Visit note: drone hire firm, cargo fleet

They hire out camera-piloted cargo quadcopters to survey and building crews, and want a bare quadcopter frame from us: 1,000 a year, for new units and for replacing wrecks. Their depots fit the motors, boards and battery. Hirers hit trees and land badly, so a depot must be able to change one broken arm in 15 minutes with hand tools, leaving the rest assembled.

What it must do:
- Turn 15-inch (381 mm) propellers, at least 40 mm apart at the tips.
- Take 50 N of thrust per motor, a 4 kg payload and a 25 N battery, in pull-ups at 2 g.
- Weigh no more than 800 g bare.
- Lie in their transport case, 600 mm square inside, with propellers off.
- Work outdoors in dust and showers.

What it must accept:
- Motors up to 60 mm across, with M3 screws on circles of 19 to 30 mm or M4 on 30 mm. Each has three 14 AWG leads, to be shielded along the arm.
- Flight controller, speed controller and video transmitter, each on a 30.5 mm square M3 pattern.
- A camera 19 mm wide with an M2 screw each side; the depot sets its tilt.
- An SMA bulkhead antenna socket and a thin receiver aerial.
- Straps up to 30 mm wide, battery above and cargo below.
- Small lamps, cable-tied under the motors.

No legs: it takes off from its cargo box or a stand.

They would pay about €250, so our works cost should stay near €120.

For whoever picks this up: we are a general light-engineering shop with moulding, turning, sheet metal, printing, milling, laminate routing, sawing and finishing in house. Outside we have the usual suppliers of castings, composites, special sections, springs, rubber and fasteners.

## Design

**What the loads come to**

Four motors at 50 N give 200 N. At 2 g that lifts a take-off weight of 100 N, or about 10 kg. In that pull-up the payload pulls down with 80 N and the battery presses with 50 N. I also allow 2 N m of tipping moment from each propeller in gusts and sharp turns. Crashes will exceed all of this, so the frame must come apart at the arms.

**Where the motors stand**

A plus layout would put an arm in front of the camera, so the arms form a true X. Tips 40 mm apart need a motor radius of (381 + 40)/√2 = 298 mm. I take 305 mm: the tips then clear by 50 mm, for about 1 g more tube per arm. The frame measures about 520 mm square, so it lies in the case as it is. Folding arms would add four hinges, with their weight and play, to solve a problem that the case doesn't pose.

**Arms that stay stiff at 33 g each**

From the mouth of its root clamp to the motor an arm is 214 mm long, so 50 N gives 10.7 N m. A carbon tube 25 mm outside and 23 inside has a section modulus of 435 mm³, so the stress is 25 MPa.

Stiffness decides the size. A flat carbon arm 25 by 6 mm has a twelfth of the tube's second moment of area and weighs about 65 g. A 20 mm tube with the same wall has half the stiffness and saves only 7 g. An aluminium tube of the same size adds about 24 g per arm, nearly 100 g per frame. We buy the carbon tubes cut to 280 mm and drilled.

The motor leads run inside. A 3 mm screw crosses the 23 mm bore at the root and leaves a 10 mm passage on each side. Three 14 AWG leads of 3.5 mm make a bundle of 7.5 mm, and a braided sleeve brings it to about 9 mm, so it passes.

**Two flat plates for the hub**

The arms are held between two plates 30 mm apart. Thrust bends each arm upward, which stretches the bottom plate and compresses the top one. About the clamp's middle the moment is 50 N × 233 mm = 11.7 N m. Over 32 mm between the plates' mid-planes that is 365 N. The narrowest part of a lobe, beside its 24 mm opening, has about 38 mm² left, so the direct stress is about 10 MPa. With bending and holes I estimate 40 MPa in a pull-up, still to be tested. Glass-epoxy breaks at about 350 MPa.

Carbon sheet would save about a sixth of the plates' weight, but it costs far more and the strength isn't needed. The cost aim decides for 2 mm FR4, drilled and routed. Routing asks for rounded inside corners and small reliefs where tabs must seat.

**Gripping a tube without crushing it**

Gluing the tubes in would be lighter, but a broken arm would then cost a hub. Each root has two identical aluminium halves round the tube, with a 1.5 mm split left open so that the bolts really squeeze it. Four M3 bolts pass through both plates and both halves. At 0.45 N m above the lock nut's running torque each pulls 0.45/(0.2 × 0.003) = 750 N. The arm's moment over the 27 mm bolt pitch, with the thrust, asks about 230 N of each.

A fifth screw pins the tube against turning or pulling out. Its head and nut sit in the plates' 24 mm openings, where tools reach them.

The frame needs 8,000 root halves a year, so a special section pays. Its hollow corners save about 13 g a half, or 100 g a frame; solid halves would use up nearly the whole weight allowance. The halves are sawn from 6061-T6 extrusion, drilled and anodised. The anodising also keeps the aluminium from corroding against wet carbon.

**A motor head that opens**

Under each motor two clamps, 7 mm long and 44 mm between centres, hold the tube between two more FR4 plates. Each takes half a root's bolt force on less than a fifth of its length, so they get their own section with walls of 2.5 mm and a 3.5 mm crown.

Thrust bends the upper plate between the clamps: 50 N × 44 mm / 4 over the 19.6 mm of width left beside the bore and slots gives 42 MPa. With the tipping moment I estimate 80 MPa, to be tested. Four bolts at 750 N hold the head by friction to about 2 × 3,000 N × 0.2 × 12.5 mm = 15 N m, against the 2 N m allowed.

A 60 mm motor covers the head bolts, so they are countersunk flush. Eight slots take M3 on every circle from 19 to 30 mm, with wider ends for M4. The tube lies 3.5 mm under the plate and hides most of the motor's screws, so the depot screws the motor to its seat before closing the head. Two small screws keep the seat and its clamp halves together, so a motor comes off after four nuts. Their play in the tube lets a head be levelled by about a degree each way.

Beyond the tube's end the upper plate forms a loop, which guards the leads where they turn down into the tube. Two slots in the lower plate take ties for the lamps.

**Camera, antenna, boards and straps**

Two FR4 side plates, 19.2 mm apart, stand in slots in the hub. They are 0.1 mm taller than the bought 30 mm posts, so the post screws pinch them. The camera pivots just ahead of the nose posts, where a key can reach its screw.

The antenna socket gets knocked in every tumble, so its mount is soft TPU, stretched over the tail posts. It is moulded, because its grip depends on a repeatable bore.

Both hub plates have the 30.5 mm pattern in the centre, where the two controllers stack, and the bottom plate has a second one behind for the transmitter. Strap slots are 36 mm long. Two 3 mm rubber pads lift the battery clear of the bolt heads, which stand 1.65 mm high.

**Building it and changing an arm**

Each arm is built aside, complete with its head. The hub is built on its back: posts and root bolts stand up from the top plate, the arms slide onto the bolts, then come camera plates, antenna mount, bottom plate and nuts. To change an arm, the depot frees the leads, takes out four bolts and the pin screw, and draws the arm out sideways.

**Check against the brief**

- Tip clearance of 40 mm: met, 50 mm.
- Case 600 mm square: met, about 520 mm.
- 800 g bare: met by estimate, about 700 g, and 15 g for the four lead sleeves; to be weighed.
- Thrust, payload, battery and 2 g: the plates have room, at an estimated 80 MPa of 350. The tubes bear 25 MPa from thrust but about 120 from the head clamps' squeeze, for which their maker must give the limit; to be tested.
- Motors: met. M4 screws go in the diagonal slots, where their heads clear the clamps.
- Shielded leads: met against knocks from outside, by the tube; not yet shown against the screws in the tube, where a sleeve must do it. The pin screw's thread crosses the bore and the two small screws of each head end 1.5 mm inside it, where they can chafe a bare lead through and stop a motor in flight. So four braided polyester sleeves, each 320 mm long, come in the box with every frame. The depot draws one over each arm's three leads, feeds them in together past the screws and only then ties it to them at both ends, outside the tube: a tie round the 9 mm bundle would jam at the pin screw. It stands 20 mm out of the 280 mm tube at each end, and so covers the leads at all three screws. Like the leads, the sleeves aren't in the model. A vibration test must show that the braid lasts; if not, the pin screw needs a plain shank and the small ones must stop short of the bore.
- Boards, antenna, aerial, straps and lamps: met, by 30.5 mm patterns, a 6.7 mm hole for the 6.35 mm socket, a 3 mm aerial hole, 36 mm strap slots and 5 mm tie slots. A 30 mm cargo strap won't pass between the board screws, so it loops through the side slots. The front battery pad covers two board holes in the top plate, so boards mount from the bottom plate.
- Camera: width met, 19.2 mm gap; tilt range to be tested with their camera.
- Arm change in 15 minutes: five screws, and four nuts if the motor moves to the new arm; to be timed.
- Dust and showers: to be tested. The blackened steel screws will need oil. Rain can reach the boards through the hub's open sides, so we must ask the depots to coat them.
- Works cost of €120: not costed. FR4 plates, sawn sections and stock screws serve it. Facing the tip clamps down from 20 mm blanks, the shortest that our saw cuts, works against it.

Weak spots still open:
- At 0.45 N m I estimate 235 MPa beside the thread in the tip clamps, and the alloy yields at 240. More torque would start to leave a small permanent set. The torque should drop to 0.3 N m: 157 MPa, with 10 N m of grip left.
- Under motors wider than about 51 mm no key reaches the head bolts. They go in first, and only friction in the countersink holds them while the nuts turn. Their lower ends need a screwdriver slot.
- An M2 cap head clears the nose post by 0.1 mm, which tolerances can use up: the camera slots must move forward.
- The root bolts end 6 mm below the bottom plate. The bare frame stands on them, and a wide load needs packing, which we must add or agree with the depots.

design.py (build123d, millimetres) builds the pieces and their assembly, and ends with product, the parts list, where each made piece names the folder of its shop programs. Its other words: bodies: what moves as one, the first standing still; joins: how the copies of a body hold; order: each copy with the way it comes from, and how far; carries: the load of its use; yearly: how many are made in a year; spec: the ratings, loads, sizes and flows of such a product; tools: tool points with their payload.

FILE: design.py
"""Heavy-lift quadcopter frame for 15-inch propellers, as sold: no motors, boards or wiring. The nose points to -y."""
from math import cos, radians, sin, tan

from build123d import *


# Layout
MOTOR_RADIUS = 305  # hub centre to each motor axis
ARM_ANGLES = (45, 135, 225, 315)
SHEET = 2  # all plates: FR4 glass-epoxy without copper, black on both faces, pale at the cut edges
BAY = 30  # clear height between the hub plates
HEAD_BAY = 32  # and between the motor plates
BOLT_LENGTH = 40
SCREW_HOLE = 3.2  # M3, in the plates
DECK_Z = BOLT_LENGTH
CEILING_Z = DECK_Z - SHEET
FLOOR_Z = CEILING_Z - BAY
BELLY_Z = FLOOR_Z - SHEET
AXIS_Z = FLOOR_Z + BAY / 2
MOTOR_SEAT_Z = AXIS_Z + HEAD_BAY / 2 + SHEET
HEAD_BELLY_Z = AXIS_Z - HEAD_BAY / 2 - SHEET

# Clamps: two extrusions, whose splits stay open, so that the bolts squeeze the tube. The short tip clamp has the heavier walls.
TUBE_D = 25
CLAMP_WIDTH = 40
ROOT_SECTION = {"height": BAY, "gap": 1.5, "wall": 2, "back": 2, "lip": 1.5, "void_r": 0.6}  # lip: the wall along the split
TIP_SECTION = {"height": HEAD_BAY, "gap": 1, "wall": 2.5, "back": 3, "lip": 2.5, "void_r": 1.2}
CLAMP_EDGE_R = 0.4
BOLT_SPAN = 31  # across the tube
CLAMP_HOLE = 3.4  # M3, with room for the extrusion's scatter
ROOT_RADIUS = 72  # hub centre to the middle of a root clamp
ROOT_LENGTH = 38
ROOT_BOLT_PITCH = 27  # along the tube
TIP_LENGTH = 7
TIP_PITCH = 44  # between the two clamps of a motor head

# Arm tube
TUBE_WALL = 1
TUBE_LENGTH = 280
TUBE_START = ROOT_RADIUS - ROOT_LENGTH / 2
TIP_RADII = (MOTOR_RADIUS - TIP_PITCH / 2, MOTOR_RADIUS + TIP_PITCH / 2)
HEAD_PIN_HOLE = 2.9  # in the upper wall only; its play lets a head be levelled by a degree each way

# Hub outline: each tongue is (reach from the centre, width at its end, flare of its flanks)
LOBE = (92.5, 36, 10)
WING = (69.5, 43, 10)
NOSE = (85, 45, 13)
TOP_TAIL = (96, 57, 0)
BOTTOM_TAIL = (96, 42, 10)
CORNER_R = 2.5
WING_NOTCH_R = 3.5
END_NOTCH_R = 5

# Hub openings
ROOT_OPENING_D = 24
BOARD_PATTERN = 30.5  # standard flight controller and video transmitter pattern, M3
TRANSMITTER_Y = 53
SLOT_LENGTH = 36
SLOT_R = 2
STRAP_SLOT_WIDTH, STRAP_SLOT_PITCH = 8, 35  # for straps to 30 wide: the battery's in the top plate, the payload's in the bottom plate
WING_SLOT_WIDTH, WING_SLOT_X = 5, 54.5
WINDOW = (36, 20)
WINDOW_Y, WINDOW_R = 38.5, 4
TAIL_WINDOW = (11, 23)
TAIL_WINDOW_AT = (21, 75)
TAIL_WINDOW_R, TAIL_WINDOW_FRONT_R = 2, 4

# Posts: stock M3 standoffs
NOSE_POST = (16, -80.5)
TAIL_POST = (10, 91)
POST_D, POST_WAIST_D = 6, 5
POST_COLLAR, POST_TAPER, POST_CHAMFER = 7, 1, 0.3
KNURL_LENGTH, KNURL_DEPTH, KNURL_TEETH, KNURL_TWIST = 6, 0.2, 18, 50
POST_THREAD_DEPTH, POST_DRILL_DEPTH, DRILL_POINT = 8, 10, 118
M3, M3_PITCH = 3, 0.5

# Camera plates
CAMERA_GAP = 19.2  # standard 19 mm camera
CAMERA_Y = -71  # middle between the tabs
CAMERA_PLATE_FRONT, CAMERA_PLATE_REAR = 13.5, 12.5  # from there
CAMERA_BEAK, CAMERA_BEAK_R = 7, 10
CAMERA_PINCH = 0.1  # the shoulders stand taller than the posts, so the post screws clamp the plates
TAB_LENGTH, TAB_PITCH, TAB_PLAY = 6, 12, 0.1
TAB_SLOT_WIDTH = SHEET + 0.2  # room for the laminate's scatter in thickness
LEAD_IN = 0.3  # chamfer on the tabs, in the tubes' mouths and in the antenna mount's sleeves
RELIEF_R = 0.8  # cutter relief in the corners of tabs and their slots
CAMERA_SLOT_TRAVEL, CAMERA_SLOT_WIDTH = 4.5, 2.2  # for the camera's M2 screws
CAMERA_SLOT_PITCH, CAMERA_TILT = 5, 20
CAMERA_SCREW_Y = NOSE_POST[1] - 4.5  # the camera pivots in the front end of the lower slot, where an M2 cap screw and its key pass ahead of the post

# Motor plates
MOTOR_SEAT_D = 48
MOTOR_PLATE_HEEL = 27  # motor axis to the inner end
LOWER_PLATE_LENGTH = TIP_PITCH + TIP_LENGTH
MOTOR_PLATE_CORNER_R, SEAT_BLEND_R = 1, 8
LOOP_REACH, LOOP_CROWN_R, LOOP_CORNER_R = 51.5, 32, 11
LOOP_WINDOW = (16, 25)
LOOP_WINDOW_X, LOOP_WINDOW_R = 37.5, 3
MOTOR_BORE = 10
MOTOR_CIRCLES = (19, 30)  # standard outrunner bolt circles: M3 from 19 to 30, M4 on 30 in the diagonal slots
MOTOR_SLOTS, MOTOR_SLOT_WIDTH, MOTOR_SLOT_END_D = 8, 3.2, 4.2
COUNTERSINK_D = 6.4  # DIN 7991 M3
TIE_SLOT = (30, 5)

# Antenna mount
SLEEVE_D, SLEEVE_BORE = 8.8, POST_D - 0.2  # the soft sleeves stretch over the posts' collars and grip them
MOUNT_WEB, MOUNT_HEIGHT, MOUNT_BLEND_R = 3, BAY, 1
SMA_HOLE = 6.7  # standard SMA bulkhead socket, 1/4-36
AERIAL_HOLE, AERIAL_HOLE_Z = 3, 4.5

# Battery pads
PAD = (48, 20, 3)
PAD_Y = (-17.5, 60)
TREAD_PITCH, TREAD_DEPTH, TREAD_GROOVES = 1.6, 0.5, 30

# Screws and nuts: head outlines as (radius, height)
PIN_LENGTH = 35
POST_SCREW_LENGTH = 8
BUTTON_HEAD = [(1.5, 0), (2.85, 0), (2.85, 0.25), (1.2, 1.65)]  # ISO 7380
BUTTON_DOME_R = 3
COUNTERSUNK_HEAD = [(1.5, -1.7), (3, -0.2), (3, 0)]  # DIN 7991
SOCKET_AF, SOCKET_DEPTH, SCREW_TIP = 2, 1.1, 0.3
HEAD_PIN_D, HEAD_PIN_PITCH, HEAD_PIN_LENGTH = 2.5, 0.45, 8  # 1.4 diameters of thread in the clamp's crown, then through the tube's wall
HEAD_PIN_HEAD_D, HEAD_PIN_SOCKET_AF = 5.6, 1.5  # ISO 10642
NUT_AF, NUT_HEX_HEIGHT, NUT_HEIGHT, NUT_COLLAR_D, NUT_COLLAR_R = 5.5, 2.4, 4, 5.2, 0.4  # ISO 10511, under the hub
NUT_WASHER_D, NUT_WASHER = 6, 0.6  # captive toothed washer of the head nuts

THRUST_NEWTONS = 50  # each motor
BATTERY_NEWTONS = 25
PAYLOAD_KG = 4
PULL_UP_G = 2  # full thrust over take-off weight

# Tightening. The stresses are the peaks at the rims of holes and voids; 6061-T6 yields at 240 MPa.
#   Head nuts, which run free: 0.45 N m, 750 N a bolt; 235 MPa at the rim of the pin's thread, 205 in the corners, 120 in the tube.
#     A head then slips at 17 N m, against about 2 from its propeller. Anything from 0.15 to 1 N m serves: at the first a head
#     holds 6 N m; at the last the clamp takes a set of 0.01 mm, the tube bears 270 MPa, and 0.7 mm of the split stays open.
#   Root bolts: 0.45 N m above the lock nut's running torque, 750 N each, against 230 N of prying at full thrust; 180 MPa from the bolts.
#   Pin screws: 0.1 N m above it; they only locate the tube.
# Plates, whose glass-epoxy breaks at about 350 MPa: 80 MPa in a motor seat at full thrust and 2 N m, with the smallest bolt circle;
#   40 MPa and 0.3 mm of sag in the bottom plate in a pull-up, with the payload's strap through the two outer strap slots.

ON_BASE = (Align.CENTER, Align.CENTER, Align.MIN)


def pair(x, y):
    """A place and its mirror image across the centre line."""
    return [(-x, y), (x, y)]


def on_arms(places):
    """Places given along and across an arm, repeated on all four arms."""
    turns = [(cos(radians(a)), sin(radians(a))) for a in ARM_ANGLES]
    return [(u * c - v * s, u * s + v * c) for c, s in turns for u, v in places]


def grid(x_pitch, y_pitch, x=0, y=0):
    return [(x + i * x_pitch / 2, y + j * y_pitch / 2) for i in (-1, 1) for j in (-1, 1)]


ROOT_CLAMP_HOLES = [*grid(ROOT_BOLT_PITCH, BOLT_SPAN), (0, 0)]
TIP_CLAMP_HOLES = [(0, k * BOLT_SPAN / 2) for k in (-1, 1)]
HEAD_HOLES = grid(TIP_PITCH, BOLT_SPAN)
HEAD_PIN_HOLES = pair(TIP_PITCH / 2, 0)
ROOT_BOLTS = on_arms(grid(ROOT_BOLT_PITCH, BOLT_SPAN, x=ROOT_RADIUS))
ROOT_PINS = on_arms([(ROOT_RADIUS, 0)])
HEAD_BOLTS = on_arms([(MOTOR_RADIUS + u, v) for u, v in HEAD_HOLES])
HEAD_PINS = on_arms([(radius, 0) for radius in TIP_RADII])
POSTS = pair(*NOSE_POST) + pair(*TAIL_POST)
CAMERA_X = (CAMERA_GAP + SHEET) / 2
HUB_HOLES = ROOT_BOLTS + POSTS + grid(BOARD_PATTERN, BOARD_PATTERN)
TOP_PLATE_HOLES = HUB_HOLES + pair(TAIL_WINDOW_AT[0], TAIL_POST[1])
BOTTOM_PLATE_HOLES = HUB_HOLES + grid(BOARD_PATTERN, BOARD_PATTERN, y=TRANSMITTER_Y)


def hub_sketch(tail):
    """What both hub plates share: four lobes, two wings, nose and tail, root openings, and the slots for straps and tabs."""
    tongues = [*((LOBE, angle) for angle in ARM_ANGLES), (WING, 0), (WING, 180), (NOSE, -90), (tail, 90)]
    with BuildSketch() as hub:
        for (reach, width, flare), angle in tongues:
            root = width / 2 + reach * tan(radians(flare))
            Polygon((0, -root), (reach, -width / 2), (reach, width / 2), (0, root), align=None, rotation=angle)
        for corners, radius in ((slice(8, None), CORNER_R), (slice(4, 8), END_NOTCH_R), (slice(4), WING_NOTCH_R)):
            fillet(hub.vertices().sort_by_distance((0, 0, 0))[corners], radius)
        with Locations(ROOT_PINS):
            Circle(ROOT_OPENING_D / 2, mode=Mode.SUBTRACT)
        with GridLocations(STRAP_SLOT_PITCH, 0, 3, 1):
            RectangleRounded(STRAP_SLOT_WIDTH, SLOT_LENGTH, SLOT_R, mode=Mode.SUBTRACT)
        with Locations(pair(WING_SLOT_X, 0)):
            RectangleRounded(WING_SLOT_WIDTH, SLOT_LENGTH, SLOT_R, mode=Mode.SUBTRACT)
        with Locations(grid(2 * CAMERA_X, TAB_PITCH, y=CAMERA_Y)):
            Rectangle(TAB_SLOT_WIDTH, TAB_LENGTH + TAB_PLAY, mode=Mode.SUBTRACT)
            with GridLocations(0, TAB_LENGTH + TAB_PLAY - 2 * RELIEF_R, 1, 2):
                SlotCenterToCenter(TAB_SLOT_WIDTH, 2 * RELIEF_R, mode=Mode.SUBTRACT)
    return hub.sketch


def make_top_plate():
    with BuildPart() as plate:
        extrude(hub_sketch(TOP_TAIL), SHEET)
        with BuildSketch():
            with GridLocations(0, 2 * WINDOW_Y, 1, 2):
                RectangleRounded(*WINDOW, WINDOW_R)
        extrude(amount=SHEET, mode=Mode.SUBTRACT)
        with BuildSketch() as tail_windows:
            with Locations(pair(*TAIL_WINDOW_AT)):
                Rectangle(*TAIL_WINDOW)
            fillet(tail_windows.vertices().group_by(Axis.Y)[0], TAIL_WINDOW_FRONT_R)
            fillet(tail_windows.vertices().group_by(Axis.Y)[-1], TAIL_WINDOW_R)
        extrude(amount=SHEET, mode=Mode.SUBTRACT)
        with Locations(TOP_PLATE_HOLES):
            Hole(SCREW_HOLE / 2)
    return plate.part


def make_bottom_plate():
    with BuildPart() as plate:
        extrude(hub_sketch(BOTTOM_TAIL), SHEET)  # root openings and wing slots as in the top plate
        with Locations(BOTTOM_PLATE_HOLES):
            Hole(SCREW_HOLE / 2)
    return plate.part


def make_camera_plate():
    """Lies flat: x toward the tail, y up, the origin in the middle between the tabs."""
    front, shoulder, tilt = -CAMERA_PLATE_FRONT, (BAY + CAMERA_PINCH) / 2, radians(CAMERA_TILT)
    slots_x = CAMERA_SCREW_Y - CAMERA_Y + (CAMERA_SLOT_TRAVEL * cos(tilt) + CAMERA_SLOT_PITCH * sin(tilt)) / 2
    with BuildPart() as plate:
        with BuildSketch() as side:
            Polygon((CAMERA_PLATE_REAR, -shoulder), (CAMERA_PLATE_REAR, shoulder), (front, shoulder), (front - CAMERA_BEAK, 0), (front, -shoulder), align=None)
            fillet(side.vertices().sort_by(Axis.X)[0], CAMERA_BEAK_R)
            with GridLocations(TAB_PITCH, 0, 2, 1):
                Rectangle(TAB_LENGTH, BAY + 2 * SHEET)
                with GridLocations(TAB_LENGTH + 2 * RELIEF_R, 2 * shoulder, 2, 2):
                    Circle(RELIEF_R, mode=Mode.SUBTRACT)
            chamfer(side.vertices().filter_by(lambda v: abs(v.Y) > BAY / 2 + SHEET / 2), LEAD_IN)
            with Locations(Location((slots_x, 0), -CAMERA_TILT)):
                with GridLocations(0, CAMERA_SLOT_PITCH, 1, 2):
                    SlotCenterToCenter(CAMERA_SLOT_TRAVEL, CAMERA_SLOT_WIDTH, mode=Mode.SUBTRACT)
        extrude(amount=SHEET)
    return plate.part


def motor_plate_sketch(heel, reach):
    """A strip as wide as the clamps, swelling round the motor's seat. The origin is the motor axis, x points outward."""
    with BuildSketch() as strip:
        with Locations((-heel, 0)):
            Rectangle(heel + reach, CLAMP_WIDTH, align=(Align.MIN, Align.CENTER))
        Circle(MOTOR_SEAT_D / 2)
        fillet(strip.vertices().filter_by(lambda v: abs(abs(v.Y) - CLAMP_WIDTH / 2) < 0.01 and abs(v.X) < TIP_PITCH / 2), SEAT_BLEND_R)
        fillet(strip.vertices().group_by(Axis.X)[0], MOTOR_PLATE_CORNER_R)
    return strip.sketch


def make_upper_motor_plate():
    inner, outer = (d / 2 for d in MOTOR_CIRCLES)
    with BuildPart() as plate:
        with BuildSketch() as top:
            add(motor_plate_sketch(MOTOR_PLATE_HEEL, 2 * LOOP_REACH))
            SlotOverall(2 * LOOP_REACH, 2 * LOOP_CROWN_R, mode=Mode.INTERSECT)
            fillet(top.vertices().filter_by(lambda v: v.X > LOOP_WINDOW_X and abs(v.Y) > 1), LOOP_CORNER_R)
            with Locations((LOOP_WINDOW_X, 0)):
                RectangleRounded(*LOOP_WINDOW, LOOP_WINDOW_R, mode=Mode.SUBTRACT)
            Circle(MOTOR_BORE / 2, mode=Mode.SUBTRACT)
            with PolarLocations((inner + outer) / 2, MOTOR_SLOTS):
                SlotCenterToCenter(outer - inner, MOTOR_SLOT_WIDTH, mode=Mode.SUBTRACT)
            with PolarLocations(outer, MOTOR_SLOTS):
                Circle(MOTOR_SLOT_END_D / 2, mode=Mode.SUBTRACT)
        extrude(amount=SHEET)
        for holes, countersink in ((HEAD_HOLES, COUNTERSINK_D), (HEAD_PIN_HOLES, HEAD_PIN_HEAD_D)):
            with Locations([(x, y, SHEET) for x, y in holes]):
                CounterSinkHole(SCREW_HOLE / 2, countersink / 2, counter_sink_angle=90)
    return plate.part


def make_lower_motor_plate():
    with BuildPart() as plate:
        with BuildSketch() as outline:
            add(motor_plate_sketch(LOWER_PLATE_LENGTH / 2, LOWER_PLATE_LENGTH / 2))
            fillet(outline.vertices().group_by(Axis.X)[-1], MOTOR_PLATE_CORNER_R)
            with GridLocations(0, BOLT_SPAN, 1, 2):
                SlotOverall(*TIE_SLOT, mode=Mode.SUBTRACT)
        extrude(amount=SHEET)
        with Locations(HEAD_HOLES):
            Hole(SCREW_HOLE / 2)
    return plate.part


def clamp_section(height, gap, wall, back, lip, void_r):
    """An extrusion: half a tube seat between two hollow corners. The origin is the tube's axis; height is that of both halves on their tube."""
    with BuildSketch() as section:
        with Locations((0, gap / 2)):
            Rectangle(CLAMP_WIDTH, (height - gap) / 2, align=(Align.CENTER, Align.MIN))
        Circle(TUBE_D / 2, mode=Mode.SUBTRACT)
        fillet(section.vertices().filter_by(lambda v: v.Y > 0 and abs(v.X) > 1), CLAMP_EDGE_R)
        with BuildSketch(mode=Mode.SUBTRACT) as voids:
            with Locations((0, gap / 2 + lip)):
                Rectangle(CLAMP_WIDTH - 2 * wall, (height - gap) / 2 - lip - back, align=(Align.CENTER, Align.MIN))
            Circle(TUBE_D / 2 + wall, mode=Mode.SUBTRACT)
            fillet(voids.vertices(), void_r)
    return section.sketch


def clamp_half(section, length, holes):
    """A length of an extrusion along x, its back upward, with the bolt holes."""
    with BuildPart() as half:
        extrude(Plane.YZ * clamp_section(**section), length / 2, both=True)
        with Locations(holes):
            Hole(CLAMP_HOLE / 2)
    return half.part


def make_root_clamp():
    return clamp_half(ROOT_SECTION, ROOT_LENGTH, ROOT_CLAMP_HOLES)


def make_tip_clamp():
    """One piece for above and below; only the upper halves use the thread in the crown."""
    with BuildPart() as half:
        add(clamp_half(TIP_SECTION, TIP_LENGTH, TIP_CLAMP_HOLES))
        Hole(HEAD_PIN_D / 2)
    return half.part


def make_arm_tube():
    """Roll-wrapped carbon tube along x, from its inner end."""
    with BuildPart() as tube:
        with BuildSketch(Plane.YZ):
            Circle(TUBE_D / 2)
            Circle(TUBE_D / 2 - TUBE_WALL, mode=Mode.SUBTRACT)
        extrude(amount=TUBE_LENGTH)
        chamfer(tube.edges().filter_by(GeomType.CIRCLE).group_by(SortBy.RADIUS)[0], LEAD_IN)
        with Locations((ROOT_RADIUS - TUBE_START, 0)):
            Cylinder(CLAMP_HOLE / 2, 2 * TUBE_D, mode=Mode.SUBTRACT)  # for the pin screw
        with Locations([(radius - TUBE_START, 0) for radius in TIP_RADII]):
            Cylinder(HEAD_PIN_HOLE / 2, TUBE_D, align=ON_BASE, mode=Mode.SUBTRACT)
    return tube.part


def knurl_grooves(twist):
    """One hand of a diamond knurl's grooves, standing on z = 0."""
    with BuildSketch() as grooves:
        with PolarLocations(POST_D / 2, KNURL_TEETH):
            Polygon((-KNURL_DEPTH, 0), (KNURL_DEPTH, -2 * KNURL_DEPTH), (KNURL_DEPTH, 2 * KNURL_DEPTH), align=None)
    return [Solid.extrude_linear_with_rotation(face, (0, 0, 0), (0, 0, KNURL_LENGTH), twist) for face in grooves.faces()]


def make_post():
    """Knurled at both ends, slim between."""
    r, waist = POST_D / 2, POST_WAIST_D / 2
    core = (M3 - M3_PITCH) / 2
    with BuildPart() as post:
        with BuildSketch(Plane.XZ):
            Polygon((0, BAY / 2), (0, POST_DRILL_DEPTH + core / tan(radians(DRILL_POINT / 2))), (core, POST_DRILL_DEPTH), (core, POST_THREAD_DEPTH), (M3 / 2, POST_THREAD_DEPTH), (M3 / 2, 0),
                    (r - POST_CHAMFER, 0), (r, POST_CHAMFER), (r, POST_COLLAR), (waist, POST_COLLAR + POST_TAPER), (waist, BAY / 2), align=None)
        revolve(axis=Axis.Z)
        for twist in (KNURL_TWIST, -KNURL_TWIST):
            add(knurl_grooves(twist), mode=Mode.SUBTRACT)
        mirror(about=Plane.XY.offset(BAY / 2))
    return post.part


def make_antenna_mount():
    """Two sleeves for the tail posts, and a web for the video antenna's socket and the receiver's aerial."""
    sleeves = pair(TAIL_POST[0], 0)
    with BuildPart() as mount:
        with BuildSketch() as plan:
            Rectangle(2 * TAIL_POST[0], MOUNT_WEB)
            with Locations(sleeves):
                Circle(SLEEVE_D / 2)
            fillet(plan.vertices().sort_by_distance((0, 0, 0)).filter_by(lambda v: abs(v.Y) > 1), MOUNT_BLEND_R)
            with Locations(sleeves):
                Circle(SLEEVE_BORE / 2, mode=Mode.SUBTRACT)
        extrude(amount=MOUNT_HEIGHT)
        chamfer([edge for bore in mount.faces().sort_by(Axis.Z)[-1].inner_wires() for edge in bore.edges()], LEAD_IN)
        with BuildSketch(Plane.XZ):
            with Locations((0, BAY / 2)):
                Circle(SMA_HOLE / 2)
            with Locations((0, AERIAL_HOLE_Z)):
                Circle(AERIAL_HOLE / 2)
        extrude(amount=MOUNT_WEB, both=True, mode=Mode.SUBTRACT)
    return mount.part


def make_battery_pad():
    """A stock self-adhesive pad, die-cut from rubber sheet with a diamond tread."""
    length, width, height = PAD
    with BuildPart() as pad:
        Box(length, width, height, align=ON_BASE)
        for angle in (45, -45):
            with BuildSketch(Plane.XZ.rotated((0, 0, angle))):
                with Locations((0, height)):
                    with GridLocations(TREAD_PITCH, 0, TREAD_GROOVES, 1):
                        Polygon((0, -TREAD_DEPTH), (TREAD_DEPTH, 0), (-TREAD_DEPTH, 0), align=None)
            extrude(amount=length, both=True, mode=Mode.SUBTRACT)
    return pad.part


def screw(length, head, socket=SOCKET_AF):
    """A socket screw with that head outline, which starts on the shank; the shank points down from the origin."""
    shank, top = head[0][0], max(z for _, z in head)
    with BuildPart() as bolt:
        with BuildSketch(Plane.XZ):
            with BuildLine():
                Polyline((0, top), (0, -length), (shank - SCREW_TIP, -length), (shank, SCREW_TIP - length), *head[:3])
                if len(head) > 3:
                    RadiusArc(head[2], head[3], -BUTTON_DOME_R)
                Line(head[-1], (0, top))
            make_face()
        revolve(axis=Axis.Z)
        with BuildSketch(Plane.XY.offset(top)):
            RegularPolygon(socket / 2, 6, major_radius=False)
        extrude(amount=-SOCKET_DEPTH, mode=Mode.SUBTRACT)
    return bolt.part


def make_root_bolt():
    return screw(BOLT_LENGTH, BUTTON_HEAD)


def make_pin_screw():
    return screw(PIN_LENGTH, BUTTON_HEAD)


def make_post_screw():
    return screw(POST_SCREW_LENGTH, BUTTON_HEAD)


def make_head_bolt():
    return screw(BOLT_LENGTH, COUNTERSUNK_HEAD)


def make_head_pin():
    return screw(HEAD_PIN_LENGTH, [(HEAD_PIN_D / 2, (HEAD_PIN_D - HEAD_PIN_HEAD_D) / 2), (HEAD_PIN_HEAD_D / 2, 0)], HEAD_PIN_SOCKET_AF)


def make_lock_nut():
    with BuildPart() as nut:
        with BuildSketch():
            RegularPolygon(NUT_AF / 2, 6, major_radius=False)
        extrude(amount=NUT_HEX_HEIGHT)
        Cylinder(NUT_COLLAR_D / 2, NUT_HEIGHT, align=ON_BASE)
        fillet(nut.edges().group_by(Axis.Z)[-1], NUT_COLLAR_R)
        Hole(M3 / 2)
    return nut.part


def make_head_nut():
    """A free-running nut on its captive washer; the washer's teeth are drawn plain"""
    with BuildPart() as nut:
        Cylinder(NUT_WASHER_D / 2, NUT_WASHER, align=ON_BASE)
        with BuildSketch(Plane.XY.offset(NUT_WASHER)):
            RegularPolygon(NUT_AF / 2, 6, major_radius=False)
        extrude(amount=NUT_HEX_HEIGHT)
        Hole(M3 / 2)
    return nut.part


def on_arm(angle, radius, z):
    return Rot(0, 0, angle) * Pos(radius, 0, z)


if __name__ == "__main__":
    root_clamp, tip_clamp, tube = make_root_clamp(), make_tip_clamp(), make_arm_tube()
    upper_plate, lower_plate, camera_plate = make_upper_motor_plate(), make_lower_motor_plate(), make_camera_plate()
    post, pad, nut, head_nut, head_pin = make_post(), make_battery_pad(), make_lock_nut(), make_head_nut(), make_head_pin()
    root_bolt, pin_screw, head_bolt, post_screw = make_root_bolt(), make_pin_screw(), make_head_bolt(), make_post_screw()
    over = Rot(180, 0, 0)
    halves = (over, Rot(0, 0, 0))  # the lower half, then the upper
    assembly = Compound(children=[
        Pos(0, 0, BELLY_Z) * make_bottom_plate(),  # Bottom plate-1
        Pos(0, 0, CEILING_Z) * make_top_plate(),  # Top plate-1
        *[on_arm(a, TUBE_START, AXIS_Z) * tube for a in ARM_ANGLES],  # Arm tube
        *[on_arm(a, ROOT_RADIUS, AXIS_Z) * half * root_clamp for a in ARM_ANGLES for half in halves],  # Root clamp
        *[on_arm(a, r, AXIS_Z) * half * tip_clamp for a in ARM_ANGLES for half in halves for r in TIP_RADII],  # Tip clamp
        *[on_arm(a, MOTOR_RADIUS, MOTOR_SEAT_Z - SHEET) * upper_plate for a in ARM_ANGLES],  # Upper motor plate
        *[on_arm(a, MOTOR_RADIUS, HEAD_BELLY_Z) * lower_plate for a in ARM_ANGLES],  # Lower motor plate
        *[Pos(x - SHEET / 2, y, AXIS_Z) * Plane.YZ.location * camera_plate for x, y in pair(CAMERA_X, CAMERA_Y)],  # Camera plate
        *[Pos(x, y, FLOOR_Z) * post for x, y in POSTS],  # Post
        Pos(0, TAIL_POST[1], FLOOR_Z) * make_antenna_mount(),  # Antenna mount-1
        *[Pos(0, y, DECK_Z) * pad for y in PAD_Y],  # Battery pad
        *[Pos(x, y, DECK_Z) * root_bolt for x, y in ROOT_BOLTS],  # Root bolt
        *[Pos(x, y, CEILING_Z) * pin_screw for x, y in ROOT_PINS],  # Pin screw
        *[Pos(x, y, MOTOR_SEAT_Z) * head_bolt for x, y in HEAD_BOLTS],  # Head bolt
        *[Pos(x, y, MOTOR_SEAT_Z) * head_pin for x, y in HEAD_PINS],  # Head pin
        *[Pos(x, y, BELLY_Z) * over * post_screw for x, y in POSTS],  # Post screw
        *[Pos(x, y, DECK_Z) * post_screw for x, y in POSTS],  # Post screw
        *[Pos(x, y, FLOOR_Z) * over * nut for x, y in ROOT_PINS],  # Lock nut
        *[Pos(x, y, BELLY_Z) * over * nut for x, y in ROOT_BOLTS],  # Lock nut
        *[Pos(x, y, HEAD_BELLY_Z) * over * head_nut for x, y in HEAD_BOLTS],  # Head nut
    ])


def copies(name, first, count=1):
    return [f"{name}-{first + k}" for k in range(count)]


def down(names):
    return {"put": names, "from": [0, 0, 1], "travel": 2 * BAY}


def up(names):
    return {"put": names, "from": [0, 0, -1], "travel": 2 * BAY}


def motor_seat_group(k):
    """The upper motor plate with its two clamp halves and four bolts. A motor is screwed on from below after the bolts, whose heads it
    overhangs, and comes off with the seat after four nuts."""
    bolts = len(HEAD_HOLES)
    return {"group": f"motor seat {k + 1}", "steps": [
        {"put": copies("Upper motor plate", k + 1)},
        up(copies("Tip clamp", 4 * k + 3, 2)),
        down(copies("Head pin", 2 * k + 1, 2)),
        down(copies("Head bolt", bolts * k + 1, bolts)),
    ]}


def arm_group(k):
    """One arm, built aside. The screws go in first: the pins locate the tube, and the lower halves and plate slide onto the shanks."""
    bolts = len(HEAD_HOLES)
    return {"group": f"arm {k + 1}", "steps": [
        {"put": copies("Root clamp", 2 * k + 2)},
        down(copies("Pin screw", k + 1)),
        up(copies("Arm tube", k + 1)),
        up(copies("Root clamp", 2 * k + 1)),
        up(copies("Lock nut", k + 1)),
        down([f"@motor seat {k + 1}"]),
        up(copies("Tip clamp", 4 * k + 1, 2)),
        up(copies("Lower motor plate", k + 1)),
        up(copies("Head nut", bolts * k + 1, bolts)),
    ]}


ARMS = range(len(ARM_ANGLES))
LAMINATE = {"material": "FR4", "finish": "#1d1d22 plastic"}
ANODISED = {"material": "aluminium 6061-T6", "finish": "black anodised"}
BLACK_STEEL = {"finish": "blackened steel"}

product = {
    "name": "Heavy-lift quadcopter frame",
    "yearly": 1000,
    "pieces": {
        "Top plate": {"folder": "top_plate", **LAMINATE},
        "Bottom plate": {"folder": "bottom_plate", **LAMINATE},
        "Upper motor plate": {"folder": "upper_motor_plate", **LAMINATE},
        "Lower motor plate": {"folder": "lower_motor_plate", **LAMINATE},
        "Camera plate": {"folder": "camera_plate", **LAMINATE},
        "Root clamp": {"folder": "root_clamp", **ANODISED},
        "Tip clamp": {"folder": "tip_clamp", **ANODISED, "threads": [
            {"male": False, "d": HEAD_PIN_D, "pitch": HEAD_PIN_PITCH, "from": [0, 0, HEAD_BAY / 2], "to": [0, 0, TUBE_D / 2]}]},
        "Post": {"bought": f"knurled aluminium standoff M3 x {BAY}, female-female, outside {POST_D}, clear anodised", "material": "aluminium 6061-T6", "finish": "aluminium", "threads": [
            {"male": False, "d": M3, "pitch": M3_PITCH, "from": [0, 0, 0], "to": [0, 0, POST_THREAD_DEPTH]},
            {"male": False, "d": M3, "pitch": M3_PITCH, "from": [0, 0, BAY], "to": [0, 0, BAY - POST_THREAD_DEPTH]}]},
        "Antenna mount": {"folder": "antenna_mount", "material": "TPU", "finish": "black plastic"},
        "Battery pad": {"bought": f"self-adhesive anti-slip battery pad {PAD[0]} x {PAD[1]} x {PAD[2]}, diamond tread", "material": "rubber EPDM", "finish": "black rubber"},
        "Arm tube": {"bought": f"carbon fibre tube {TUBE_D} x {TUBE_D - 2 * TUBE_WALL} x {TUBE_LENGTH}, 3K twill, matt, cut and cross-drilled by its maker",
                     "material": "carbon fibre", "finish": "#26262a plastic", "grams": 33},
        # A stock screw with the ISO 7380 head, but longer than that standard's table
        "Root bolt": {"bought": f"button head socket screw M3x{BOLT_LENGTH}, class 10.9", "material": "steel", **BLACK_STEEL, "threads": [
            {"male": True, "d": M3, "pitch": M3_PITCH, "from": [0, 0, 0], "to": [0, 0, -BOLT_LENGTH]}]},
        "Pin screw": {"bought": f"ISO7380 M3x{PIN_LENGTH}", **BLACK_STEEL},
        "Post screw": {"bought": f"ISO7380 M3x{POST_SCREW_LENGTH}", **BLACK_STEEL},
        "Head pin": {"bought": f"ISO10642 M{HEAD_PIN_D}x{HEAD_PIN_LENGTH}", **BLACK_STEEL},
        "Head bolt": {"bought": f"DIN 7991 M3x{BOLT_LENGTH} countersunk socket screw", "material": "steel", **BLACK_STEEL, "threads": [
            {"male": True, "d": M3, "pitch": M3_PITCH, "from": [0, 0, COUNTERSUNK_HEAD[0][1]], "to": [0, 0, -BOLT_LENGTH]}]},
        "Lock nut": {"bought": "ISO10511 M3", **BLACK_STEEL},
        "Head nut": {"bought": "keps nut M3 with captive toothed lock washer", "material": "steel", **BLACK_STEEL, "threads": [
            {"male": False, "d": M3, "pitch": M3_PITCH, "from": [0, 0, NUT_WASHER], "to": [0, 0, NUT_WASHER + NUT_HEX_HEIGHT]}]},
    },
    # The frame is rigid, and is sold without motors: it has no joints, drives or cables.
    "bodies": {"frame": []},
    # Post screws, head pins and head nuts take removable thread locker, which is not listed
    "joins": [[pad_copy, "Top plate-1", "glue"] for pad_copy in copies("Battery pad", 1, len(PAD_Y))],
    "order": [
        *[motor_seat_group(k) for k in ARMS],
        *[arm_group(k) for k in ARMS],
        # The hub is built on its back. Its screws stand in the top plate as studs, their heads on the bench, and locate posts, arms and
        # bottom plate; each arm's motor seat rests on the same bench, so that it can't tip.
        {"put": ["Top plate-1"]},
        down(copies("Post screw", 5, 4)),
        up(copies("Post", 1, 4)),
        down(copies("Root bolt", 1, len(ROOT_BOLTS))),
        *[up([f"@arm {k + 1}"]) for k in ARMS],
        up(copies("Camera plate", 1, 2)),
        up(["Antenna mount-1"]),
        up(["Bottom plate-1"]),
        up(copies("Post screw", 1, 4)),
        up(copies("Lock nut", len(ROOT_PINS) + 1, len(ROOT_BOLTS))),
        down(copies("Battery pad", 1, 2)),
    ],
    "tools": [{"on": "Bottom plate-1", "at": [0, 0, BELLY_Z], "payload_kg": PAYLOAD_KG}],
    "carries": [{"on": copies("Battery pad", 1, len(PAD_Y)), "newtons": PULL_UP_G * BATTERY_NEWTONS},
                {"on": ["Bottom plate-1"], "newtons": PULL_UP_G * PAYLOAD_KG * 10}],
    "spec": {
        "grams": 690,
        "mates": [["Bottom plate-1", f"holes {BOARD_PATTERN}"], ["Upper motor plate-1", f"PCD {MOTOR_CIRCLES[1]}"]],
        "loads": [{"on": f"Upper motor plate-{k + 1}", "newtons": THRUST_NEWTONS, "way": [0, 0, 1], "at": [x, y, MOTOR_SEAT_Z]}
                  for k, (x, y) in enumerate(on_arms([(MOTOR_RADIUS, 0)]))],
    },
}
